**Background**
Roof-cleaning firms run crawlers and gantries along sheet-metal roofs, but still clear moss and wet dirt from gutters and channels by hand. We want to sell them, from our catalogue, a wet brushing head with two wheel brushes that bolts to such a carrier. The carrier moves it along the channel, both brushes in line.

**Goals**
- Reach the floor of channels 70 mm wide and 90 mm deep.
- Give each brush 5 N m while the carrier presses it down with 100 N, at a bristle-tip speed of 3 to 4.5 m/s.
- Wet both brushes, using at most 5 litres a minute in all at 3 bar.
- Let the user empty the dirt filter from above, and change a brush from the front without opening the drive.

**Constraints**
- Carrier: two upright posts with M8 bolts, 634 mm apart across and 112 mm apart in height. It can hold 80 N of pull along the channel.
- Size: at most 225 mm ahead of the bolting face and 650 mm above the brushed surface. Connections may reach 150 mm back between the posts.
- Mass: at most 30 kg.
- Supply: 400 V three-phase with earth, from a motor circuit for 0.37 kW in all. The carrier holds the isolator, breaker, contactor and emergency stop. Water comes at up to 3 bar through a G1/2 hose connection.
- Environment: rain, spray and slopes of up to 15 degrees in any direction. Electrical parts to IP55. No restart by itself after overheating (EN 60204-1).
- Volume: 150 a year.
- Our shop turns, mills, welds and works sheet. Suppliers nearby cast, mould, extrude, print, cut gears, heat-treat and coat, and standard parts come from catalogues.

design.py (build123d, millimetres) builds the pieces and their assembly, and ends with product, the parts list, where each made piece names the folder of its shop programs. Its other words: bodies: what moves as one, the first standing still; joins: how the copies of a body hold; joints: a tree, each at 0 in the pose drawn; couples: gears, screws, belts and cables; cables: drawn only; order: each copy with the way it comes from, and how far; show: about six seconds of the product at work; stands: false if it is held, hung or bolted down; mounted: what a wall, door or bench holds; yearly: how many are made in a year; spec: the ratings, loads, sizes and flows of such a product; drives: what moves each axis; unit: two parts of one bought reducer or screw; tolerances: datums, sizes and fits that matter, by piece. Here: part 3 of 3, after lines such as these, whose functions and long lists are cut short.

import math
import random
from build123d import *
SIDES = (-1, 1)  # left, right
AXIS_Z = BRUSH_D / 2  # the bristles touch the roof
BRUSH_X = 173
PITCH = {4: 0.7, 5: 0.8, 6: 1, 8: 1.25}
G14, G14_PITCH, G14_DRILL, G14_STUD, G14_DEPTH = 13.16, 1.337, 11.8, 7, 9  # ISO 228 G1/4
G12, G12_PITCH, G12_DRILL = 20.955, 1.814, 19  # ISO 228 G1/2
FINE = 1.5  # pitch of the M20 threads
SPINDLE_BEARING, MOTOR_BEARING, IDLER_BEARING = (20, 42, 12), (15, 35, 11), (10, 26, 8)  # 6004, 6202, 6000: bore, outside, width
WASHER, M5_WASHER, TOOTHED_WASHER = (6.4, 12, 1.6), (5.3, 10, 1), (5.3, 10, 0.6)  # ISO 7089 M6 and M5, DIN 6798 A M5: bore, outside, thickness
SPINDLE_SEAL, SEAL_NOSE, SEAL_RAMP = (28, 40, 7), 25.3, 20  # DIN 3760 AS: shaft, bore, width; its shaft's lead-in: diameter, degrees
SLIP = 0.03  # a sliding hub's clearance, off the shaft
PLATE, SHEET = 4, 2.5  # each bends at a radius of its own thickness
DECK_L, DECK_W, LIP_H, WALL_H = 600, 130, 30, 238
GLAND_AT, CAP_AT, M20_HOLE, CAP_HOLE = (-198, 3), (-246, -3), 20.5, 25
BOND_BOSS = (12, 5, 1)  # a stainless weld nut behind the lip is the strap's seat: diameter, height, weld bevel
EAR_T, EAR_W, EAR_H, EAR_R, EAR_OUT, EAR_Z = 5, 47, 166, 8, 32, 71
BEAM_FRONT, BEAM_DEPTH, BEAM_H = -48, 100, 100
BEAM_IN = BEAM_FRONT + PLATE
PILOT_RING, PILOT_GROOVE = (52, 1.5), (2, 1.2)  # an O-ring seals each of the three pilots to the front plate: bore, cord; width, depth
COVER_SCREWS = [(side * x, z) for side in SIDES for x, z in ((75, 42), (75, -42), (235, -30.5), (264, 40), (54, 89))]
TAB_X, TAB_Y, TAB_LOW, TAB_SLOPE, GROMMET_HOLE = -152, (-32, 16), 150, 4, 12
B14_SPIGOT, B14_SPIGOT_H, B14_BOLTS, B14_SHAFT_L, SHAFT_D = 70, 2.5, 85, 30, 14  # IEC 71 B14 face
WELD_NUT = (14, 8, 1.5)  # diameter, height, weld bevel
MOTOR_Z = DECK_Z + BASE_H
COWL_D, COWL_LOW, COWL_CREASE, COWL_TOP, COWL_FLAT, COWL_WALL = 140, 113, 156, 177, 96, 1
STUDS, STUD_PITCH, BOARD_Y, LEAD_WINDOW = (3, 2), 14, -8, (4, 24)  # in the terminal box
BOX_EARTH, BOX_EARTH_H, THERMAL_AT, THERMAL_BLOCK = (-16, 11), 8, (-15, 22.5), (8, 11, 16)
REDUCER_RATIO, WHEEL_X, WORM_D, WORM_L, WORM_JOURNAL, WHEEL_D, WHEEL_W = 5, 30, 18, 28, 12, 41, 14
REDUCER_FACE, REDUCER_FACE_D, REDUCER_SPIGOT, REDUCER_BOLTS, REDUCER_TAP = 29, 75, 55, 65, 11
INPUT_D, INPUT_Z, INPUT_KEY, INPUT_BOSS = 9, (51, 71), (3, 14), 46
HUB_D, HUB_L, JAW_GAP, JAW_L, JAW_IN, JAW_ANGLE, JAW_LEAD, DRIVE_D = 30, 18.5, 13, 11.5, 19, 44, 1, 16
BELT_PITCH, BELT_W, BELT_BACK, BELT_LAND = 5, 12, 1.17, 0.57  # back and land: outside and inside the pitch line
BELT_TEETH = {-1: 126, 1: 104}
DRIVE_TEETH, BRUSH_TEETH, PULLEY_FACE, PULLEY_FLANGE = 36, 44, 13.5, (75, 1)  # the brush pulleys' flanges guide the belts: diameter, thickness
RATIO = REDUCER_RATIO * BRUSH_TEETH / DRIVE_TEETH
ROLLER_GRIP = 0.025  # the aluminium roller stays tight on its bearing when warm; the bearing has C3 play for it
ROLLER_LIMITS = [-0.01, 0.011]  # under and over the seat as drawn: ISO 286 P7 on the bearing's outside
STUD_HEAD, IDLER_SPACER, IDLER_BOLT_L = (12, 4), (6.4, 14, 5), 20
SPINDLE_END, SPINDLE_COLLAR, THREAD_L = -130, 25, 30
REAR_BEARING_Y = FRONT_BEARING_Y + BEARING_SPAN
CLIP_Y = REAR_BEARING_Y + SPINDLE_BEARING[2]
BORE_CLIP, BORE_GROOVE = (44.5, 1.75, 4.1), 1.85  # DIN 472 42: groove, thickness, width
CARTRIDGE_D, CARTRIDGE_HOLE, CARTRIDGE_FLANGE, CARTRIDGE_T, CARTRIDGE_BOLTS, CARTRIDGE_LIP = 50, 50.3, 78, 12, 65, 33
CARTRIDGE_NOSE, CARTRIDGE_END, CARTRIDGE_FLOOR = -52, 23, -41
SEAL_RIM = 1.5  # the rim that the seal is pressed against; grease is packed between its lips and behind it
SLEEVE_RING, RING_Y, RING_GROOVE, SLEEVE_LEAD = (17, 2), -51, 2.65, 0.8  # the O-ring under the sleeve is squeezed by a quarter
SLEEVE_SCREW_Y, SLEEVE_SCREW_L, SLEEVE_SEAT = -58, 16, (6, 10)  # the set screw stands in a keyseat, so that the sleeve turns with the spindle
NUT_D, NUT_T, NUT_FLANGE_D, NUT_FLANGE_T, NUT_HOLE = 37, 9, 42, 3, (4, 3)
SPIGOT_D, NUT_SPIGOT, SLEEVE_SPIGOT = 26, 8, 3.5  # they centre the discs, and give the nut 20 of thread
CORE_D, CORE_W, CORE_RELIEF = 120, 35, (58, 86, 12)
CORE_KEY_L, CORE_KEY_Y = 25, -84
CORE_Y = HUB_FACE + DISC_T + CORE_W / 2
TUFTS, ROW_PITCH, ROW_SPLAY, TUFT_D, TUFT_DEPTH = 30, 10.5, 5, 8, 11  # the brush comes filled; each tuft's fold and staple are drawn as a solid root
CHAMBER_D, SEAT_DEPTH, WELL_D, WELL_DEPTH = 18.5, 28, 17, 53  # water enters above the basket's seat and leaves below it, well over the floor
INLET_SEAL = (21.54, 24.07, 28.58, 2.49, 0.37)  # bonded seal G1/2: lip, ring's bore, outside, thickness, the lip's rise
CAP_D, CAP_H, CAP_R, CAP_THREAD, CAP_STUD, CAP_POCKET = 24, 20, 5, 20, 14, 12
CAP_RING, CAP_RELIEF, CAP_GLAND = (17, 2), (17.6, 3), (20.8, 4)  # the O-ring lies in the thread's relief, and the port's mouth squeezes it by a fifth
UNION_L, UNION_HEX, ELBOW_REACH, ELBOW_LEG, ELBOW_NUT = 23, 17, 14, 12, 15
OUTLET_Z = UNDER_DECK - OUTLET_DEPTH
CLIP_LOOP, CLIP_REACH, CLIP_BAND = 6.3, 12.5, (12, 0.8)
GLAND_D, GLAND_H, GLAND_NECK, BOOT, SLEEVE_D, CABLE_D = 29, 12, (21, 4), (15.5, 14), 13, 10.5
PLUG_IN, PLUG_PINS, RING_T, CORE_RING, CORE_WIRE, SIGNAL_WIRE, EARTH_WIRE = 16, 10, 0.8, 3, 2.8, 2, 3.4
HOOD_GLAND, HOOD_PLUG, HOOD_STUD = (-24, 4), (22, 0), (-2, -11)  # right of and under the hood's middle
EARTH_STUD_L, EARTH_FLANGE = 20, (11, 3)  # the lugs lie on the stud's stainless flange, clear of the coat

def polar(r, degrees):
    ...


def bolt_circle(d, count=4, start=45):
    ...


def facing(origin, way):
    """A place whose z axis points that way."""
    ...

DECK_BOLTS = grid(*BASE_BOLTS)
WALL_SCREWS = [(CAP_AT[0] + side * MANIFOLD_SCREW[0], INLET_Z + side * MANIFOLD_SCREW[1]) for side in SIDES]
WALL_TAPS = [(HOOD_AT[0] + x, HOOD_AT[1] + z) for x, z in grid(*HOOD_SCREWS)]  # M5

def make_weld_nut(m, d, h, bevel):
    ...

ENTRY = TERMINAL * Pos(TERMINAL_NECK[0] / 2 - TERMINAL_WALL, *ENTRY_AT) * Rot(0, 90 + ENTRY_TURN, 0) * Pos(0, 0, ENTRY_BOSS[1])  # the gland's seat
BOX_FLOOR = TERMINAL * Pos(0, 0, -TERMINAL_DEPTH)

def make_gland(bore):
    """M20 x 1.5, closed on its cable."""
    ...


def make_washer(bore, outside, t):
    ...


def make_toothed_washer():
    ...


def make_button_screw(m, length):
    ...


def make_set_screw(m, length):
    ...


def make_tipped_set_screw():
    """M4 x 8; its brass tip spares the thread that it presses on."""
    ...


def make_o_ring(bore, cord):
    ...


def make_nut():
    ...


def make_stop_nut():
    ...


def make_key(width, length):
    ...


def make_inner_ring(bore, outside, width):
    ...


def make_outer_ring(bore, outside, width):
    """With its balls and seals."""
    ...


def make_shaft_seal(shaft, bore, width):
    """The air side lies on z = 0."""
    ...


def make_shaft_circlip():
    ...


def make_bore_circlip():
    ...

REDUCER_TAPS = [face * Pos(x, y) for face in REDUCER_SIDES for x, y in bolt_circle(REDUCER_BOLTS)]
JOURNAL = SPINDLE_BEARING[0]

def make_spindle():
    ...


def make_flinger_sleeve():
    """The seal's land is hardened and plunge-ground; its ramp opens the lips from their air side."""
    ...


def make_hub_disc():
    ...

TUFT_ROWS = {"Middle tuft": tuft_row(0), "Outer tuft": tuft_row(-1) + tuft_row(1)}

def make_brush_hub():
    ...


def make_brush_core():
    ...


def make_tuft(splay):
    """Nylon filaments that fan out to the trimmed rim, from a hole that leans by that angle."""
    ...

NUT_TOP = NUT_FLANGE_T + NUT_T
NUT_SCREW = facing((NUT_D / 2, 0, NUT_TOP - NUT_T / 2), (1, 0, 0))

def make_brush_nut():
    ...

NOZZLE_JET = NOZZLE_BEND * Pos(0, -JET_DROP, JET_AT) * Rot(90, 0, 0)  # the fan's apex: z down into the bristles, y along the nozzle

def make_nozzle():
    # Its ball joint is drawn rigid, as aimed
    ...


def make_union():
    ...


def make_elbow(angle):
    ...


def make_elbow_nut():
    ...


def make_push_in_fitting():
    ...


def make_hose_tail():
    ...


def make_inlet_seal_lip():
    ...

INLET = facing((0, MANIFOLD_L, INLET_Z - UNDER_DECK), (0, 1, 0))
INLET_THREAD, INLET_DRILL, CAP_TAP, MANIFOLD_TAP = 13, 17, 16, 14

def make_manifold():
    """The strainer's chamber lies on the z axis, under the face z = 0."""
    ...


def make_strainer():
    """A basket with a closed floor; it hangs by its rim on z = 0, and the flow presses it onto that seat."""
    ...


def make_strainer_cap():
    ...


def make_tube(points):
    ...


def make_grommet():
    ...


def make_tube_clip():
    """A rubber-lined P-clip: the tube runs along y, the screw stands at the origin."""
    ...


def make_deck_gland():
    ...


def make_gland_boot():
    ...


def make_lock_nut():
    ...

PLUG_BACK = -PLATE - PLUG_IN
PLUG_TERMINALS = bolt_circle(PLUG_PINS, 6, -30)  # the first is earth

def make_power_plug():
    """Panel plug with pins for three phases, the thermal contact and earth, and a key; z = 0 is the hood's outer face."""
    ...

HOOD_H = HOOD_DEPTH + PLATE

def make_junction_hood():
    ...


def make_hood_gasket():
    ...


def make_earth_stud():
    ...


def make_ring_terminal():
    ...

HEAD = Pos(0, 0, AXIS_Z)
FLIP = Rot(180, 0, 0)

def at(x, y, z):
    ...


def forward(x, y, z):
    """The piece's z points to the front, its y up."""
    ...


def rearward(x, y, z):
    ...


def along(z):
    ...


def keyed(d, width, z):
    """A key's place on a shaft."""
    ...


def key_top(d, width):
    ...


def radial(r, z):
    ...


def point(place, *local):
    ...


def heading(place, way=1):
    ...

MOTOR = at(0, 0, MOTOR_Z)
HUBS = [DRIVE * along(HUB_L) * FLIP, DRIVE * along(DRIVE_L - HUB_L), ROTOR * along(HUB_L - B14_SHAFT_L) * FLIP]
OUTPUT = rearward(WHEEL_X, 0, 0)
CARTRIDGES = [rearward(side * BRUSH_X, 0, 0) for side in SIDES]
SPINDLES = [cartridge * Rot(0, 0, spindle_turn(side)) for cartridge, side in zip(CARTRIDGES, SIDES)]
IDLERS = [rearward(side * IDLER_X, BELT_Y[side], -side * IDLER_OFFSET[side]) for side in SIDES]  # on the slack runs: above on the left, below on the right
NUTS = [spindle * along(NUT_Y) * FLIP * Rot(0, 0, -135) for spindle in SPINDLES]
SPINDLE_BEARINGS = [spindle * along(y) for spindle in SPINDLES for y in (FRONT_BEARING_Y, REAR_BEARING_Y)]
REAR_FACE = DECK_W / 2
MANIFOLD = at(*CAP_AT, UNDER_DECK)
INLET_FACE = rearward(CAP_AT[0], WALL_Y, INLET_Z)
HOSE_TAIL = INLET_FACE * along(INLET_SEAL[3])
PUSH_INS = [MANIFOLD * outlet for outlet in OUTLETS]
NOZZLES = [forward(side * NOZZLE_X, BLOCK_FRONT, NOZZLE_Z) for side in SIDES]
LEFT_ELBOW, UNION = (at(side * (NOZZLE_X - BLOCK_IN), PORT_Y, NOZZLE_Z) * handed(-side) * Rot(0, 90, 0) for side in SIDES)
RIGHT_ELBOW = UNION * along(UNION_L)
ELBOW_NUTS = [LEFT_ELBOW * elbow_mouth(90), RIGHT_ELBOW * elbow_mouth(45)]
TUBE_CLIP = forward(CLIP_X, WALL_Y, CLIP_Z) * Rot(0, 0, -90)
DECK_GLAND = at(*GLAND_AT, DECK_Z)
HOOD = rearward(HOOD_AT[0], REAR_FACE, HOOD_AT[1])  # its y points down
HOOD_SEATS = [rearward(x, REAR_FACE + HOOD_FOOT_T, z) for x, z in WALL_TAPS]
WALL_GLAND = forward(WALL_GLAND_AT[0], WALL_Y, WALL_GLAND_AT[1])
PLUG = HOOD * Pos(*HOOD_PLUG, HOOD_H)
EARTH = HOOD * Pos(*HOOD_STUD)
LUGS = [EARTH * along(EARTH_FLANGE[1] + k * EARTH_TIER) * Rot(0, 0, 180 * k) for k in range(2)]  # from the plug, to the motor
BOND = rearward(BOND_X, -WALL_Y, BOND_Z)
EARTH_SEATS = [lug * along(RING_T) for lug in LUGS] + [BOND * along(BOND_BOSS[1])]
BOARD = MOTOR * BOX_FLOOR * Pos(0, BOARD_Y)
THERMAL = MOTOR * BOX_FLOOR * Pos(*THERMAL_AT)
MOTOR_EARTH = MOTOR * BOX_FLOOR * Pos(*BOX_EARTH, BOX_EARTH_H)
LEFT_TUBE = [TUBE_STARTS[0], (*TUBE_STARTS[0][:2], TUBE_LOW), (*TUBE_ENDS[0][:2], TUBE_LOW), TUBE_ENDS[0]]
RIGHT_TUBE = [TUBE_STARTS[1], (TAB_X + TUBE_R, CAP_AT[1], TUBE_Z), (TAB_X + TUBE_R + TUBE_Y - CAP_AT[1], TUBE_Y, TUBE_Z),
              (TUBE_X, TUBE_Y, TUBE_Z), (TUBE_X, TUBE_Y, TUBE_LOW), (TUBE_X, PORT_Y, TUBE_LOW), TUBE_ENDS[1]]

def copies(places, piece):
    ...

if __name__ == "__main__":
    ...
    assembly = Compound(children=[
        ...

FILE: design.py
        *copies([place * along(BEAM_IN + PILOT_GROOVE[1] / 2) for place in CARTRIDGES + [OUTPUT]], make_o_ring(*PILOT_RING)),  # Pilot ring
        *copies([forward(side * BRUSH_X + x, BEAM_FRONT, z) for side in SIDES for x, z in bolt_circle(CARTRIDGE_BOLTS)],
                make_button_screw(6, 16)),  # Cartridge screw
        *copies(SPINDLES, make_spindle()),  # Spindle
        *copies(SPINDLE_BEARINGS, make_inner_ring(*SPINDLE_BEARING)),  # Spindle inner ring
        *copies(SPINDLE_BEARINGS, make_outer_ring(*SPINDLE_BEARING)),  # Spindle outer ring
        *copies([cartridge * along(y) for cartridge in CARTRIDGES for y in (REAR_BEARING_Y - BORE_CLIP[1], CLIP_Y)], make_bore_circlip()),  # Bore circlip
        *copies([spindle * along(CLIP_Y) for spindle in SPINDLES], make_shaft_circlip()),  # Shaft circlip
        *copies([cartridge * along(CARTRIDGE_NOSE + SEAL_RIM) for cartridge in CARTRIDGES], make_shaft_seal(*SPINDLE_SEAL)),  # Spindle seal
        *copies(SPINDLES, make_flinger_sleeve()),  # Flinger sleeve
        *copies([spindle * along(RING_Y + RING_GROOVE / 2) for spindle in SPINDLES], make_o_ring(*SLEEVE_RING)),  # Sleeve ring
        *copies([spindle * keyed(JOURNAL, 6, SLEEVE_SCREW_Y) * along(SLEEVE_SCREW_L) for spindle in SPINDLES],
                make_set_screw(5, SLEEVE_SCREW_L)),  # Sleeve set screw

        *copies([spindle * along(CORE_Y) * turn * along(CORE_W / 2) for spindle in SPINDLES for turn in (Rot(), FLIP)], make_hub_disc()),  # Hub disc
        *copies([spindle * along(CORE_Y) for spindle in SPINDLES], make_brush_hub()),  # Brush hub
        *copies([spindle * along(CORE_Y) for spindle in SPINDLES], make_brush_core()),  # Brush core
        *copies([spindle * keyed(JOURNAL, 6, CORE_KEY_Y) for spindle in SPINDLES], make_key(6, CORE_KEY_L)),  # Core key
        *copies([spindle * along(CORE_Y) * place for spindle in SPINDLES for place in TUFT_ROWS["Middle tuft"]], make_tuft(0)),  # Middle tuft
        *copies([spindle * along(CORE_Y) * place for spindle in SPINDLES for place in TUFT_ROWS["Outer tuft"]], make_tuft(ROW_SPLAY)),  # Outer tuft
        *copies(NUTS, make_brush_nut()),  # Brush nut
        *copies([nut * NUT_SCREW * along((JOURNAL - SLIP - NUT_D) / 2) for nut in NUTS], make_tipped_set_screw()),  # Nut set screw

        MANIFOLD * make_manifold(),  # Manifold-1
        *copies([rearward(x, REAR_FACE, z) for x, z in WALL_SCREWS], make_button_screw(5, 16)),  # Wall screw
        INLET_FACE * make_washer(*INLET_SEAL[1:4]),  # Inlet seal ring-1
        INLET_FACE * make_inlet_seal_lip(),  # Inlet seal lip-1
        HOSE_TAIL * make_hose_tail(),  # Hose tail-1
        MANIFOLD * along(-SEAT_DEPTH) * make_strainer(),  # Strainer-1
        MANIFOLD * along(-CAP_RELIEF[1] / 2) * make_o_ring(*CAP_RING),  # Cap ring-1
        MANIFOLD * make_strainer_cap(),  # Strainer cap-1
        *copies(PUSH_INS, make_push_in_fitting()),  # Push-in fitting
        Pos() * make_tube(LEFT_TUBE),  # Left tube-1
        Pos() * make_tube(RIGHT_TUBE),  # Right tube-1
        at(TAB_X, CAP_AT[1], OUTLET_Z) * Rot(0, 90, 0) * make_grommet(),  # Grommet-1
        TUBE_CLIP * make_tube_clip(),  # Tube clip-1
        TUBE_CLIP * along(-PLATE) * FLIP * make_button_screw(5, 12),  # Clip screw-1
        TUBE_CLIP * along(2 * CLIP_BAND[1]) * make_stop_nut(),  # Clip nut-1
        UNION * make_union(),  # Union-1
        LEFT_ELBOW * make_elbow(90),  # Left elbow-1
        ELBOW_NUTS[0] * make_elbow_nut(),  # Left elbow nut-1
        RIGHT_ELBOW * make_elbow(45),  # Right elbow-1
        ELBOW_NUTS[1] * make_elbow_nut(),  # Right elbow nut-1
        *copies(NOZZLES, make_nozzle()),  # Nozzle

        DECK_GLAND * make_deck_gland(),  # Deck gland-1
        DECK_GLAND * along(GLAND_H + GLAND_NECK[1]) * make_gland_boot(),  # Gland boot-1
        WALL_GLAND * make_gland(CABLE_D),  # Wall gland-1
        HOOD * make_junction_hood(),  # Junction hood-1
        HOOD * make_hood_gasket(),  # Hood gasket-1
        *copies(HOOD_SEATS, make_washer(*M5_WASHER)),  # Hood washer
        *copies([seat * along(M5_WASHER[2]) for seat in HOOD_SEATS], make_button_screw(5, 12)),  # Hood screw
        PLUG * make_power_plug(),  # Power plug-1
        *copies([place * along(-PLATE) * FLIP for place in (DECK_GLAND, WALL_GLAND, PLUG)], make_lock_nut()),  # Lock nut
        EARTH * make_earth_stud(),  # Earth stud-1
        *copies(LUGS, make_ring_terminal()),  # Earth terminal
        BOND * FLIP * make_weld_nut(5, *BOND_BOSS),  # Earth boss-1
        BOND * along(-PLATE) * FLIP * make_button_screw(5, 20),  # Earth screw-1

        *copies(EARTH_SEATS, make_toothed_washer()),  # Toothed washer
        *copies([seat * along(TOOTHED_WASHER[2]) for seat in EARTH_SEATS], make_nut()),  # Earth nut
    ])


# ---- Product

ABOVE, BELOW, FRONT, REAR, LEFT, RIGHT = [0, 0, 1], [0, 0, -1], [0, -1, 0], [0, 1, 0], [-1, 0, 0], [1, 0, 0]
HANDS = ((1, "left", -1), (2, "right", 1))  # copy number, name, side
YELLOW, GREY, BLACK = "#f7b500 paint", "#77797c paint", "#222224 anodised aluminium"
STEEL, STAINLESS, ALUMINIUM, ACETAL = "mild steel S235", "stainless steel 304", "aluminium 6061-T6", "acetal (POM)"
MOTOR_NAME = "IEC induction motor 71 B14, 0.37 kW, 1370 rpm, 230/400 V, IP55, with thermal contact"
MOTOR_TORQUE, MOTOR_PEAK, MOTOR_RPM, BRUSH_TORQUE = 2.58, 5.9, 1370, 5


def named(name, count=1, first=1):
    return [f"{name}-{k}" for k in range(first, first + count)]


def share(name, count, k):
    """The left (1) or right (2) side's copies of a piece."""
    return named(name, count, (k - 1) * count + 1)


def brush(k):
    return [f"Brush hub-{k}", f"Brush core-{k}"] + [copy for name, row in TUFT_ROWS.items() for copy in share(name, len(row), k)]


def made(name, material, finish, **more):
    return {name: {"folder": name.lower().replace(" ", "_"), "material": material, "finish": finish, **more}}


def bought(name, finish, material, grams, *threads, **more):
    return {"bought": name, "finish": finish, "material": material, "grams": grams, **({"threads": list(threads)} if threads else {}), **more}


def thread(male, d, pitch, start, end, place=Pos()):
    return {"male": male, "d": d, "pitch": pitch, "from": point(place, 0, 0, start), "to": point(place, 0, 0, end)}


def rings(k, owner="Spindle"):
    return [f"{owner} inner ring-{k}", f"{owner} outer ring-{k}"]


def put(names, way=None, travel=60, **more):
    return {"put": [names] if isinstance(names, str) else names, **({"from": way, "travel": travel} if way else {}), **more}


def built(name, way, travel, *work, **more):
    """A group that is built aside and then fitted."""
    return [{"group": name, "steps": list(work)}, put(f"@{name}", way, travel, **more)]


def hinge(name, place, axis):
    return {"name": name, "type": "hinge", "on": "frame", "moves": name, "at": point(place, 0, 0, 0), "axis": axis}


def cable(d, finish, *through):
    return {"d": d, "finish": finish, "through": [["frame", *stop] for stop in through]}


def hub_thread(bore, key):
    return thread(False, 4, PITCH[4], 0, key_top(bore, key) - HUB_D / 2, radial(HUB_D / 2, HUB_L / 2))


def via(place, z=0, way=1):
    return point(place, 0, 0, z), heading(place, way)


G14_MALE, G14_PORT = thread(True, G14, G14_PITCH, 0, -G14_STUD), (False, G14, G14_PITCH, 0, -G14_DEPTH)
MOTOR_PARTS = {
    "Motor flange": bought(MOTOR_NAME, GREY, "aluminium", 420, *[thread(False, 6, PITCH[6], 0, 11, Pos(x, y)) for x, y in bolt_circle(B14_BOLTS)]),
    "Motor housing": bought(MOTOR_NAME, GREY, "aluminium", 950),
    "Motor shield": bought(MOTOR_NAME, GREY, "aluminium", 160),
    "Motor cowl": bought(MOTOR_NAME, GREY, "steel", 290),
    "Motor stator": bought(MOTOR_NAME, "steel", "electrical steel", 1600),
    "Motor winding": bought(MOTOR_NAME, "copper", "copper", 750),
    "Motor rotor": bought(MOTOR_NAME, "steel", "steel", 1400),
    "Motor fan": bought(MOTOR_NAME, "black plastic", "PP", 32),
    "Motor inner ring": bought(MOTOR_NAME, "steel", "steel", 15),
    "Motor outer ring": bought(MOTOR_NAME, "steel", "steel", 30),
    "Terminal board": bought(MOTOR_NAME, "brass", "brass", 40),
    "Thermal terminal": bought(MOTOR_NAME, "brass", "brass", 5),
    "Terminal lid": bought(MOTOR_NAME, GREY, "aluminium", 65),
    "Motor screw": bought(MOTOR_NAME, "zinc steel", "steel", 2),
    "Cowl screw": bought(MOTOR_NAME, "zinc steel", "steel", 1.5),
    "Breather plug": bought(MOTOR_NAME, "brass", "brass", 1.5),
    "Motor gland": bought(MOTOR_NAME, "brass", "brass", 45),
}
MOTOR_COUNTS = {"Motor inner ring": 2, "Motor outer ring": 2, "Motor screw": 5, "Cowl screw": 4}
MOTOR_COPIES = [copy for name in MOTOR_PARTS for copy in named(name, MOTOR_COUNTS.get(name, 1))]
REDUCER = "worm gearbox size 030, 5:1, 18 N m at 1400 rpm in, input shaft 9, hollow output 14, sealed, synthetic oil for life"
COUPLING = "jaw coupling size 14, 30 mm, 7.5 N m"
BRUSH = "wheel brush 315 x 35, bore 20 with keyway, 0.9 mm UV-stable nylon stapled in a PP core on an aluminium hub"
ELBOW = "swivel compression elbow G1/4, 8 mm tube, {} degrees, brass, with O-ring"
BONDED_SEAL = "bonded seal G 1/2, 21.54 x 28.58 x 2.49, nitrile, 400 bar"
BELT = "timing belt round-tooth 5 mm (HTD 5M), 12 wide, endless, {} long, {} teeth"
GLAND = "brass cable gland M20 x 1.5 with rubber boot, IP68"

PIECES = {
    **{name: entry for piece in ("Deck", "Beam front", "Beam top", "Beam bottom", "Beam back", "Arm", "Column", "Shaft collar",
                                 "Gusset", "Ear", "Left bracket", "Right bracket", "Tube tab", "Idler bracket")
       for name, entry in made(piece, STEEL, YELLOW).items()},
    **made("Nozzle block", STAINLESS, YELLOW),
    **made("Beam cover", "aluminium 5052-H32", YELLOW),
    **made("Beam gasket", "foam", "black rubber"),  # closed-cell EPDM
    **made("Motor base", ALUMINIUM, GREY),
    **made("Drive shaft", STAINLESS, "stainless steel"),
    **made("Reducer flange", ALUMINIUM, "aluminium"),
    **made("Output shaft", "steel C45", "blackened steel"),
    **made("Idler roller", ALUMINIUM, "aluminium"),
    **made("Idler stud", STAINLESS, "stainless steel"),
    **made("Cartridge", ALUMINIUM, "aluminium"),
    **made("Spindle", STAINLESS, "stainless steel", threads=[thread(True, JOURNAL, FINE, SPINDLE_END, SPINDLE_END + THREAD_L)]),
    **made("Flinger sleeve", "stainless steel 420", "stainless steel"),
    **made("Hub disc", ALUMINIUM, BLACK),
    **made("Brush nut", ALUMINIUM, BLACK, threads=[thread(False, JOURNAL, FINE, -NUT_SPIGOT, NUT_TOP)]),
    **made("Manifold", ACETAL, "black plastic", threads=[thread(False, CAP_THREAD, FINE, -CAP_GLAND[1], -CAP_TAP),
                                                         thread(False, G12, G12_PITCH, 0, -INLET_THREAD, INLET)]),
    **made("Strainer cap", ALUMINIUM, "#f08a28 anodised aluminium", threads=[thread(True, CAP_THREAD, FINE, -CAP_RELIEF[1], -CAP_STUD)]),
    **made("Junction hood", "ABS V0", YELLOW),
    **made("Hood gasket", "foam", "black rubber"),  # closed-cell EPDM
    **MOTOR_PARTS,
    **{f"{owner} {ring} ring": {"bought": f"BEARING {size}", "finish": "stainless steel"}  # stainless and sealed, 2RS, the idlers' C3
       for owner, size in (("Spindle", 6004), ("Idler", 6000)) for ring in ("inner", "outer")},
    **{name: {"bought": size, "finish": "stainless steel"} for name, size in {
        "Cover screw": "ISO7380 M5x10", "Base screw": "ISO4762 M8x40", "Flange screw": "ISO4762 M6x30", "Hub set screw": "ISO4026 M4x5",
        "Input set screw": "ISO4026 M4x8", "Sleeve set screw": "ISO4026 M5x16", "Reducer screw": "ISO7380 M6x30", "Reducer washer": "ISO7089 M6",
        "End screw": "ISO7380 M5x16", "Cartridge screw": "ISO7380 M6x16", "Wall screw": "ISO7380 M5x16", "Earth screw": "ISO7380 M5x20",
        "Clip screw": "ISO7380 M5x12", "Clip nut": "ISO7040 M5", "Earth nut": "ISO4032 M5", "Hood screw": "ISO7380 M5x12", "Hood washer": "ISO7089 M5"}.items()},
    "Nut set screw": bought("set screw with brass tip M4 x 8, socket 2, stainless A2", "stainless steel",
                            "stainless steel", 0.5, thread(True, 4, PITCH[4], 0.9, 8)),
    "Cover spacer": bought("round spacer M5 x 2, bore 5.3, outside 8, stainless A2", "stainless steel", "stainless steel", 0.4),
    "Weld nut": bought("round weld nut M8, 14 x 8, steel", YELLOW, "steel", 6, thread(False, 8, PITCH[8], 0, -WELD_NUT[1])),
    "Column plug": bought("sealing blind plug with a barb, for a 7 mm hole in a 3 mm wall, white silicone", "#f8f8f4 plastic", "silicone", 0.3, flexible=True),
    "Pilot ring": {"bought": "ORING 52x1.5", "material": "rubber EPDM", "finish": "black rubber"},
    "Base ring": {"bought": "ORING 48x2", "material": "rubber EPDM", "finish": "black rubber"},
    "Coupling hub": bought(f"{COUPLING}, hub, bore 14 with keyway", "aluminium", "aluminium", 30, hub_thread(SHAFT_D, 5)),
    "Input hub": bought(f"{COUPLING}, hub, bore 9 with keyway", "aluminium", "aluminium", 35, hub_thread(INPUT_D, INPUT_KEY[0])),
    "Coupling spider": bought(f"{COUPLING}, spider 92 Shore A", "#e8641b plastic", "TPU", 5),
    "Coupling key": bought("parallel key DIN6885 A 5 x 5 x 12, steel C45", "steel", "steel", 2.1),
    "Output key": bought("parallel key DIN6885 A 5 x 5 x 50, steel C45", "steel", "steel", 9.6),
    "Pulley key": bought("parallel key DIN6885 A 5 x 5 x 16, steel C45", "steel", "steel", 2.9),
    "Core key": bought("parallel key DIN6885 A 6 x 6 x 25, stainless A4", "stainless steel", "stainless steel", 6.7),
    "Reducer housing": bought(REDUCER, "aluminium", "aluminium", 800, *[thread(False, 6, PITCH[6], 0, -REDUCER_TAP, tap) for tap in REDUCER_TAPS]),
    "Reducer worm": bought(REDUCER, "steel", "steel", 115),
    "Reducer wheel": bought(REDUCER, "bronze", "bronze", 285),
    "Drive pulley": bought(f"timing pulley HTD 5M, {DRIVE_TEETH} teeth, 28 wide, no flanges, bore 14, keyway 5, anodised", "aluminium", "aluminium", 160),
    "Brush pulley": bought(f"timing pulley HTD 5M, {BRUSH_TEETH} teeth, 12 mm belt, flanged, bore 17, keyway 5, anodised", "aluminium", "aluminium", 155),
    **{f"{hand.title()} belt": bought(BELT.format(BELT_PITCH * BELT_TEETH[side], BELT_TEETH[side]), "black rubber", "rubber", grams, flexible=True)
       for (_, hand, side), grams in zip(HANDS, (26, 21))},
    "End washer": bought("shaft end washer 5.3 x 22 x 3, stainless A2", "stainless steel", "stainless steel", 8.5),
    "Idler spacer": bought("round spacer M6 x 5, bore 6.4, outside 14, stainless A2", "stainless steel", "stainless steel", 4.8),
    "Idler bolt": bought("carriage bolt M6 x 20, DIN 603, class 4.6, zinc plated", "zinc steel", "zinc steel", 6.9,
                         thread(True, 6, PITCH[6], -5, -IDLER_BOLT_L)),
    "Spindle seal": bought("rotary shaft seal 28 x 40 x 7, type AS, nbr, with stainless spring", "black rubber", "rubber NBR", 10),
    "Sleeve ring": {"bought": "ORING 17x2", "material": "rubber NBR", "finish": "black rubber"},
    "Bore circlip": bought("bore circlip DIN 472 42 x 1.75, groove 44.5 x 1.85, stainless", "stainless steel", "stainless steel", 5.4),
    "Shaft circlip": bought("shaft circlip DIN 471 20 x 1.2, groove 19 x 1.3, stainless", "stainless steel", "stainless steel", 1.3),
    "Brush hub": bought(BRUSH, "aluminium", "aluminium", 148),
    "Brush core": bought(BRUSH, "black plastic", "PP", 180),
    **{name: bought(BRUSH, "#1c1c1c plastic", "PA6", 4.5, flexible=True) for name in TUFT_ROWS},
    "Hose tail": bought("hose barb fitting G1/2, hose 13 mm, straight, brass", "brass", "brass", 74, thread(True, G12, G12_PITCH, 0, -13)),
    "Inlet seal ring": bought(BONDED_SEAL, "zinc steel", "zinc steel", 3.6),
    "Inlet seal lip": bought(BONDED_SEAL, "black rubber", "rubber NBR", 0.3),
    "Strainer": bought("basket strainer 15 x 24 with an 18 mm rim and a bail, 50 mesh, stainless", "stainless steel", "stainless steel", 4),
    "Cap ring": {"bought": "ORING 17x2", "material": "rubber EPDM", "finish": "black rubber"},
    "Push-in fitting": bought("push-in fitting G1/4, 8 mm tube, straight, 10 bar, for water, with O-ring", "nickel", "brass", 22, G14_MALE),
    "Left tube": bought("polyurethane tube 8 x 5, 10 bar", "black plastic", "TPU", 6, flexible=True),
    "Right tube": bought("polyurethane tube 8 x 5, 10 bar", "black plastic", "TPU", 20, flexible=True),
    "Grommet": bought("push-in tube grommet with a barb, bore 8, for a 12 mm hole in a 4 mm plate", "black rubber", "rubber EPDM", 1, flexible=True),
    "Tube clip": bought("cushioned tube clip, 8 mm, for M5", "zinc steel", "steel", 6),
    "Union": bought("extension G1/4 male to female, 23 long, brass, with O-ring", "brass", "brass", 38, G14_MALE, thread(*G14_PORT, along(UNION_L))),
    "Left elbow": bought(ELBOW.format(90), "brass", "brass", 26, G14_MALE),
    "Left elbow nut": bought(ELBOW.format(90), "nickel", "brass", 18),
    "Right elbow": bought(ELBOW.format(45), "brass", "brass", 26, G14_MALE),
    "Right elbow nut": bought(ELBOW.format(45), "nickel", "brass", 18),
    "Nozzle": bought("adjustable spray nozzle G1/4 with a right-angle flat-fan tip, 110 degrees, 1.6 mm orifice, acetal, with O-ring",
                     "#1478dc plastic", "acetal", 15, G14_MALE),
    "Deck gland": bought(GLAND, "#8a6a2c brass", "brass", 62, thread(True, 20, FINE, 0, -8)),
    "Gland boot": bought(GLAND, "black rubber", "rubber EPDM", 2),
    "Wall gland": bought("brass cable gland M20 x 1.5, cable 7 to 13 mm, IP68, with O-ring", "nickel", "brass", 45, thread(True, 20, FINE, 0, -7)),
    "Power plug": bought("panel plug M20, 5 poles and earth, 400 V 16 A, screw terminals to 2.5 mm2, IP67, with panel seal",
                         "black plastic", "PA6", 25, thread(True, 20, FINE, 0, -PLATE - 6)),
    "Lock nut": bought("gland lock nut M20 x 1.5, brass", "nickel", "brass", 5, thread(False, 20, FINE, 0, 3)),
    "Earth stud": bought("earthing weld stud M5 x 20 with an 11 mm flange, stainless A2", "stainless steel", STAINLESS, 4.8,
                         thread(True, 5, PITCH[5], EARTH_FLANGE[1], EARTH_STUD_L)),
    "Earth boss": bought("round weld nut M5, 12 x 5, stainless A2", "stainless steel", STAINLESS, 3.5, thread(False, 5, PITCH[5], 0, -BOND_BOSS[1])),
    "Earth terminal": bought("uninsulated earth lug M5, 1.5 to 2.5 mm2, tinned copper", "tin", "copper", 1),
    "Toothed washer": bought("serrated lock washer DIN 6798 A M5, stainless A2", "stainless steel", "stainless steel", 0.3),
}

# MIG fillet welds in a jig, run all round on beam and column; the stainless blocks and boss take 309L wire, and the stud a drawn arc
BEAM_PLATES = ["Beam top-1", "Beam bottom-1"]
WELDS = [(wall, other) for wall in ("Beam front-1", "Beam back-1") for other in BEAM_PLATES + named("Arm", 2)]
WELDS += [(plate, other) for plate in BEAM_PLATES for other in named("Idler bracket", 2) + named("Arm", 2)]
WELDS += [("Column-1", other) for other in ["Beam top-1", "Beam front-1", *named("Gusset", 2)]]
WELDS += [("Beam top-1", other) for other in ["Shaft collar-1", *named("Gusset", 2)]]
WELDS += [("Deck-1", other) for other in ["Column-1", "Left bracket-1", "Right bracket-1", "Tube tab-1", "Earth stud-1", "Earth boss-1",
                                          *named("Gusset", 2), *named("Arm", 2), *named("Ear", 2), *named("Weld nut", 4)]]
WELDS += [("Left bracket-1", "Arm-1"), ("Left bracket-1", "Nozzle block-1"), ("Right bracket-1", "Nozzle block-2")]

# A lip seal's rubber case is 0.2 over its bore, and is drawn at the bore's size
PRESSED = [(f"Spindle seal-{k}", f"Cartridge-{k}") for k, _, _ in HANDS]
PRESSED += [("Left tube-1", "Push-in fitting-1"), ("Right tube-1", "Push-in fitting-2")]  # a toothed collet grips them
SNAPPED = [("Grommet-1", "Tube tab-1"), ("Column plug-1", "Column-1")]
for k, _, _ in HANDS:
    PRESSED += [(ring, f"Spindle-{k}") for ring in share("Spindle inner ring", 2, k)] + [(f"Idler outer ring-{k}", f"Idler roller-{k}")]
    SNAPPED += [(clip, f"Cartridge-{k}") for clip in share("Bore circlip", 2, k)] + [(f"Shaft circlip-{k}", f"Spindle-{k}")]
CRIMPED = [(f"{side} tube-1", f"{side} elbow nut-1") for side in ("Left", "Right")]  # the nut squeezes a ferrule onto the tube, and can be undone
CLAMPED = [("Right tube-1", "Tube clip-1")]
# Medium threadlocker, as on every screw in metal that has no stop nut or toothed washer; on the cover and the cartridges it seals the threads too
# The junction hood's screws go in dry, with a nylon patch: no liquid may touch its plastic
LOCKED = list(zip(named("End screw", 3), named("Spindle", 2) + ["Output shaft-1"]))
JOINS = {"weld": WELDS, "press": PRESSED, "snap": SNAPPED, "crimp": CRIMPED, "clamp": CLAMPED, "glue": LOCKED}


def end_fixing(k):
    return [f"End washer-{k}", f"End screw-{k}"]


BODIES = {"frame": ["Deck-1"],
          "motor": ["Motor rotor-1", "Motor fan-1", "Drive shaft-1", "Reducer worm-1", "Input hub-1", "Input set screw-1", *named("Motor inner ring", 2),
                    *named("Coupling hub", 3), *named("Coupling spider", 2), *named("Hub set screw", 3), *named("Coupling key", 2)],
          "wheel": ["Reducer wheel-1", "Output shaft-1", "Output key-1", "Drive pulley-1", *end_fixing(3)]}
for k, hand, _ in HANDS:
    BODIES[f"{hand} idler"] = [f"Idler roller-{k}", f"Idler outer ring-{k}"]
    BODIES[f"{hand} brush"] = [*(f"{name}-{k}" for name in ("Spindle", "Shaft circlip", "Pulley key", "Brush pulley", "Flinger sleeve", "Sleeve ring",
                                                            "Sleeve set screw", "Core key", "Brush nut", "Nut set screw")),
                               *share("Spindle inner ring", 2, k), *share("Hub disc", 2, k), *end_fixing(k), *brush(k)]


def frame_steps():
    return [put("Beam front-1"), put("Beam bottom-1", REAR, 120), put(named("Idler bracket", 2), ABOVE, 120),
            *built("beam top", REAR, 120, put("Beam top-1"), put("Shaft collar-1", BELOW)), put(named("Arm", 2), REAR, 120),
            put("Beam back-1", REAR), put("Column-1", ABOVE), put(named("Gusset", 2), ABOVE, 120),
            *built("deck", ABOVE, 260, put("Deck-1"), put(named("Weld nut", 4), BELOW), put("Earth stud-1", REAR), put("Earth boss-1", REAR),
                   put(["Left bracket-1", "Right bracket-1", "Tube tab-1"], BELOW, 260), put(named("Nozzle block", 2), BELOW, 260)),
            put(named("Ear", 2), REAR)]


def key_side(shaft):
    return heading(shaft * radial(0, 0))


def hub_steps(k, way):
    side = key_side(HUBS[k - 1])
    return [put(f"Coupling key-{k}", side)] * (k < 3) + [put(f"Coupling hub-{k}", way), put(f"Hub set screw-{k}", side)]


def idler_steps(k, hand, side):
    return [put(f"Idler bolt-{k}", path=[[0, -24, 0], [side * 30, 0, 0], [0, 80, 0]]), put(f"Idler spacer-{k}", REAR),
            *built(f"{hand} idler", REAR, 60, put(f"Idler roller-{k}"), put(rings(k, "Idler"), REAR), put(f"Idler stud-{k}", REAR))]


def reducer_steps():
    return [*built("flange", REAR, 140, put("Reducer flange-1"), put("Pilot ring-3", FRONT)),
            *built("reducer", REAR, 140, put(["Reducer housing-1", "Reducer worm-1", "Reducer wheel-1"]),
                   *built("output shaft", FRONT, 100, put("Output shaft-1"), put("Output key-1", RIGHT)),
                   *[put(name, REAR) for name in ["Drive pulley-1", *end_fixing(3)]], put("Input hub-1", ABOVE), put("Coupling spider-1", ABOVE)),
            put(named("Reducer washer", 4), FRONT), put(named("Reducer screw", 4), FRONT)]


def spindle_steps(k, hand):
    inner_clip, outer_clip = share("Bore circlip", 2, k)
    return [*built(f"{hand} cartridge", REAR, 220, put(f"Cartridge-{k}"), put(f"Pilot ring-{k}", FRONT), put(f"Spindle seal-{k}", REAR, 90),
                   *built(f"{hand} spindle", REAR, 170, put(f"Spindle-{k}"), put(rings(2 * k - 1), FRONT, 120), put(f"Sleeve ring-{k}", FRONT, 100)),
                   put(inner_clip, REAR), put(rings(2 * k), REAR), put(outer_clip, REAR), put(f"Shaft circlip-{k}", REAR),
                   put(f"Pulley key-{k}", key_side(SPINDLES[k - 1]), 8), *[put(name, REAR) for name in [f"Brush pulley-{k}", *end_fixing(k)]]),
            put(share("Cartridge screw", 4, k), FRONT),
            put(f"{hand.title()} belt-1", in_place="wound")]  # laid over the flanged pulley and slid onto the plain one; then the idler is set against it


def motor_steps():
    return [*built("drive shaft", ABOVE, 200, put("Drive shaft-1"), *hub_steps(1, BELOW), *hub_steps(2, ABOVE), put("Coupling spider-2", ABOVE)),
            *built("motor", ABOVE, 60, put(MOTOR_COPIES), *hub_steps(3, BELOW), put("Motor base-1", BELOW),
                   put(named("Flange screw", 4), BELOW), put("Base ring-1", BELOW)),
            *[put(f"Base screw-{k}", path=[[0, 0, 47], [x, y, 0]]) for k, (x, y) in enumerate(DECK_BOLTS, 1)],
            put("Input set screw-1", REAR, 80)]  # its hub lies low while the motor goes on, and is then slid up until the pips touch


def cover_steps():
    return [put("Beam gasket-1", REAR), put(named("Cover spacer", len(COVER_SCREWS)), REAR), put("Beam cover-1", REAR),
            put(named("Cover screw", len(COVER_SCREWS)), REAR), put("Column plug-1", RIGHT, 15)]


def earth_steps(k, travel):
    return [put(f"Toothed washer-{k}", REAR, travel), put(f"Earth nut-{k}", REAR, travel)]


def hood_steps():
    return [put("Earth terminal-1", REAR), *earth_steps(1, 30), put("Earth terminal-2", REAR), *earth_steps(2, 30),
            *built("hood", REAR, 60, put("Junction hood-1"), put("Power plug-1", REAR), put("Lock nut-3", FRONT), put("Hood gasket-1", FRONT)),
            put(named("Hood washer", len(WALL_TAPS)), REAR), put(named("Hood screw", len(WALL_TAPS)), REAR)]


def service_steps():
    return [put(["Deck gland-1", "Gland boot-1"], ABOVE), put("Lock nut-1", BELOW), put("Wall gland-1", FRONT, 25), put("Lock nut-2", REAR),
            put("Earth screw-1", FRONT), *earth_steps(3, 12),
            *built("manifold", None, 0, put("Manifold-1"), put("Push-in fitting-1", BELOW), put("Push-in fitting-2", RIGHT),
                   path=[[0, 0, -55], [20, 0, 0], [0, 110, 0]]),
            put(named("Wall screw", 2), REAR), put(["Inlet seal ring-1", "Inlet seal lip-1"], REAR), put("Hose tail-1", REAR),
            put("Strainer-1", ABOVE, 80), *built("cap", ABOVE, 60, put("Strainer cap-1"), put("Cap ring-1", BELOW)),
            put("Grommet-1", RIGHT),
            put(["Left elbow-1", "Left elbow nut-1"], RIGHT, 12), put("Union-1", LEFT, 20),
            put(["Right elbow-1", "Right elbow nut-1"], LEFT, 20), put(named("Nozzle", 2), FRONT),
            put("Left tube-1", in_place="threaded"), put("Right tube-1", in_place="threaded")]


def brush_steps(k):
    (rear_disc, front_disc), side = share("Hub disc", 2, k), key_side(SPINDLES[k - 1])
    return [put(f"Flinger sleeve-{k}", FRONT, 100), put(f"Sleeve set screw-{k}", side, 25), put(rear_disc, FRONT, 80), put(f"Core key-{k}", side, 10),
            put(brush(k), FRONT, 80), put(front_disc, FRONT), put(f"Brush nut-{k}", FRONT), put(f"Nut set screw-{k}", key_side(NUTS[k - 1]), 15)]


ORDER = frame_steps() + [put("Clip screw-1", REAR), put("Tube clip-1", FRONT, 20), put("Clip nut-1", FRONT, 20)]
ORDER += [step for hand in HANDS for step in idler_steps(*hand)] + reducer_steps()
ORDER += [step for k, hand, _ in HANDS for step in spindle_steps(k, hand)] + motor_steps() + cover_steps() + service_steps() + hood_steps()
ORDER += [step for k, _, _ in HANDS for step in brush_steps(k)]


def motor_lead(d, finish, angle, terminal, way):
    """One of the cable's cores, from the motor's gland to its terminal; way lies in the terminal box's floor."""
    start = MOTOR * ENTRY * Pos(*polar(SLEEVE_D / 2 - CORE_WIRE, angle))
    return cable(d, finish, via(start, 0, -1), via(start, -10, -1), (terminal, heading(MOTOR * BOX_FLOOR * facing((0, 0, 0), (*way, 0)))))


def in_hood(x, y, z, way):
    return point(HOOD, x, y, z), heading(HOOD * facing((0, 0, 0), way))


def plug_lead(d, finish, angle, terminal):
    """One of the cable's cores, from the wall's gland to the plug, in a loop that lets the hood be lifted off."""
    (x, y, _), (u, v, _) = Vector(HOOD_GLAND) + polar(CORE_RING, angle), Vector(HOOD_PLUG) + PLUG_TERMINALS[terminal]
    return cable(d, finish, in_hood(x, y, 0, ABOVE), in_hood(x, y, 16, ABOVE), in_hood((3 * x + u) / 4, y, 28, RIGHT), in_hood((x + u) / 2, (y + v) / 2 + 2, 17, BELOW),
                 in_hood((x + 3 * u) / 4, v, 5, RIGHT), in_hood(u, v, HOOD_H + PLUG_BACK - 4, ABOVE), in_hood(u, v, HOOD_H + PLUG_BACK + 6, ABOVE))


def round_the_motor(angle, r, z, rise):
    """The cable on its way from the deck, clockwise behind the fins."""
    return point(MOTOR, *polar(r, angle), z), [*polar(1, angle - 90), rise]


# Supply: one rail, 3 x 400 V 50 Hz with earth, 1.1 A running and 4.4 A starting. The carrier holds its isolator, 30 mA residual-current
# device, motor breaker set to 1.1 A, contactor, water valve and an emergency stop for power and water; its lead ends at the 16 A plug
# Motor: in star, direct on line. A 4 x 1.5 + 2 x 0.5 mm2 rubber cable for 90 C runs from the plug's terminals in the junction box,
# sheathed through the wall's, the deck's and the motor's glands, to U1, V1, W1, the earth screw and the thermal contact's two terminals
# Thermal contact: normally closed, in the winding. By pins 4 and 5 it lies in the 24 V holding circuit of the carrier's contactor: a trip drops
# the contactor, and only the start button brings the brushes back, as EN 60204-1 asks
# Earth: a 2.5 mm2 wire runs from the plug to a stainless stud that is welded to the frame inside the junction box. The motor's earth core
# starts there, under a nut of its own. There is no brake or encoder; the fan is on the rotor
CABLES = [
    cable(EARTH_WIRE, "#9fc02a rubber", via(PLUG * Pos(*PLUG_TERMINALS[0]), PLUG_BACK + 6, -1), via(PLUG * Pos(*PLUG_TERMINALS[0]), PLUG_BACK - 3, -1),
          (point(LUGS[0], 18, 0, 2.5), LEFT), (point(LUGS[0], 9, 0, 2.5), LEFT)),
    cable(CORE_WIRE, "#9fc02a rubber", (point(LUGS[1], 9, 0, 2.5), LEFT), (point(LUGS[1], 22, 0, 2.5), LEFT), in_hood(-35, -10, 23, ABOVE),
          in_hood(-30, -5, 33, [0.7, 0.7, 0]), via(HOOD * Pos(*HOOD_GLAND) * Pos(0, -CORE_RING), 20, -1), via(HOOD * Pos(*HOOD_GLAND) * Pos(0, -CORE_RING), 0, -1)),
    *[plug_lead(*core) for core in ((CORE_WIRE, "brown rubber", 30, 1), (CORE_WIRE, "black rubber", 90, 2), (CORE_WIRE, "grey rubber", 150, 3),
                                    (SIGNAL_WIRE, "white rubber", 210, 4), (SIGNAL_WIRE, "white rubber", 330, 5))],
    cable(CABLE_D, "black rubber", via(WALL_GLAND, -10), via(WALL_GLAND, 20), via(DECK_GLAND, -6), via(DECK_GLAND, 0)),
    cable(SLEEVE_D, "black rubber", via(DECK_GLAND, -6), via(DECK_GLAND, GLAND_H + GLAND_NECK[1] + BOOT[1]), (point(HEAD, -176, 13, 278), [0.7, 0.25, 0.66]),
          (point(HEAD, -116, 39, 325), [0.73, 0.31, 0.55]), round_the_motor(106, 80, 90, -0.2), round_the_motor(54, 82, 72, -0.15),
          via(MOTOR * ENTRY, 20, -1), via(MOTOR * ENTRY, -7, -1)),
    *[motor_lead(CORE_WIRE, finish, angle, point(BOARD, k * STUD_PITCH + 1.5, STUD_PITCH / 2 + 1.5, 14), (-1, -1))
      for k, finish, angle in ((-1, "brown rubber", 210), (0, "black rubber", 330), (1, "grey rubber", 270))],
    motor_lead(CORE_WIRE, "#9fc02a rubber", 30, point(MOTOR_EARTH, 3.5, 0, 1.5), (-1, 0)),
    *[motor_lead(SIGNAL_WIRE, "white rubber", angle, point(THERMAL, 2 - THERMAL_BLOCK[0] / 2, side * THERMAL_BLOCK[1] / 4, THERMAL_BLOCK[2] - 5), (-1, 0))
      for side, angle in zip(SIDES, (150, 90))],
]

product = {
    "name": "Twin-wheel rooftop brush head",
    "yearly": 150,
    "pieces": PIECES,
    "bodies": BODIES,
    "joins": [[*pair, kind] for kind, pairs in JOINS.items() for pair in pairs],
    # Seen from the front both brushes turn anticlockwise, at 224 rpm, so that their drag tightens the nuts
    "joints": [hinge("motor", HEAD, BELOW), hinge("wheel", OUTPUT, FRONT),
               *(hinge(f"{hand} {name}", places[k - 1], FRONT) for k, hand, _ in HANDS for name, places in (("idler", IDLERS), ("brush", SPINDLES)))],
    "couples": [{"follows": "wheel", "drive": "motor", "ratio": 1 / REDUCER_RATIO, "between": ["Reducer wheel-1", "Reducer worm-1"], "unit": True},
                *({"follows": f"{hand} {name}", "drive": "wheel", "between": [f"{piece}-{k}", "Drive pulley-1"], "belt": f"{hand.title()} belt-1", **more}
                  for k, hand, _ in HANDS for name, piece, more in (("brush", "Brush pulley", {}), ("idler", "Idler roller", {"crossed": True})))],
    "drives": [{"joint": "motor", "by": ["Motor stator-1", "Motor rotor-1"], "rated": MOTOR_TORQUE, "peak": MOTOR_PEAK, "speed": 6 * MOTOR_RPM}],
    "order": ORDER,
    "show": [{"move": {"motor": 360 * 6}, "seconds": 2}, {"move": {"motor": 360 * 30}, "seconds": 4, "steady": True}],
    "stands": False,
    "mounted": named("Ear", 2),
    "cables": CABLES,
    "tolerances": {"Idler roller": {"features": [{"at": [(IDLER_BEARING[1] - ROLLER_GRIP) / 2, 0, 0], "size": ROLLER_LIMITS}]}},
    "spec": {
        "grams": 27500,
        "size": [2 * (DECK_L / 2 + EAR_OUT), None, AXIS_Z + MOTOR_Z + COWL_TOP],
        "work": [{"drive": "motor", "by": "motor", "out": f"{hand} brush", "travel": 360 / RATIO,
                  "newtons": 1000 * BRUSH_TORQUE, "rated": 1000 * MOTOR_TORQUE / len(HANDS)} for _, hand, _ in HANDS],  # the brushes share the motor
        "volts": 400, "watts": 370,
        "ip": 55,  # of motor, cable, junction box and plug; the beam is only drained and shut against spray
        "mates": [["Motor base-1", "PCD 85"], ["Manifold-1", "G1/2"]],
        "loads": [*({"on": f"Brush core-{k}", "newtons": 100, "way": ABOVE} for k, _, _ in HANDS),
                  *({"joint": f"{hand} brush", "newton_metres": BRUSH_TORQUE} for _, hand, _ in HANDS),
                  {"in": "Manifold-1", "bar": 3}],
        "flows": [{"of": "water", "bar": 3, "in": point(HOSE_TAIL, 0, 0, 34), "out": point(nozzle * NOZZLE_JET, 0, 0, 2), "bore": 1.5} for nozzle in NOZZLES],
    },
}
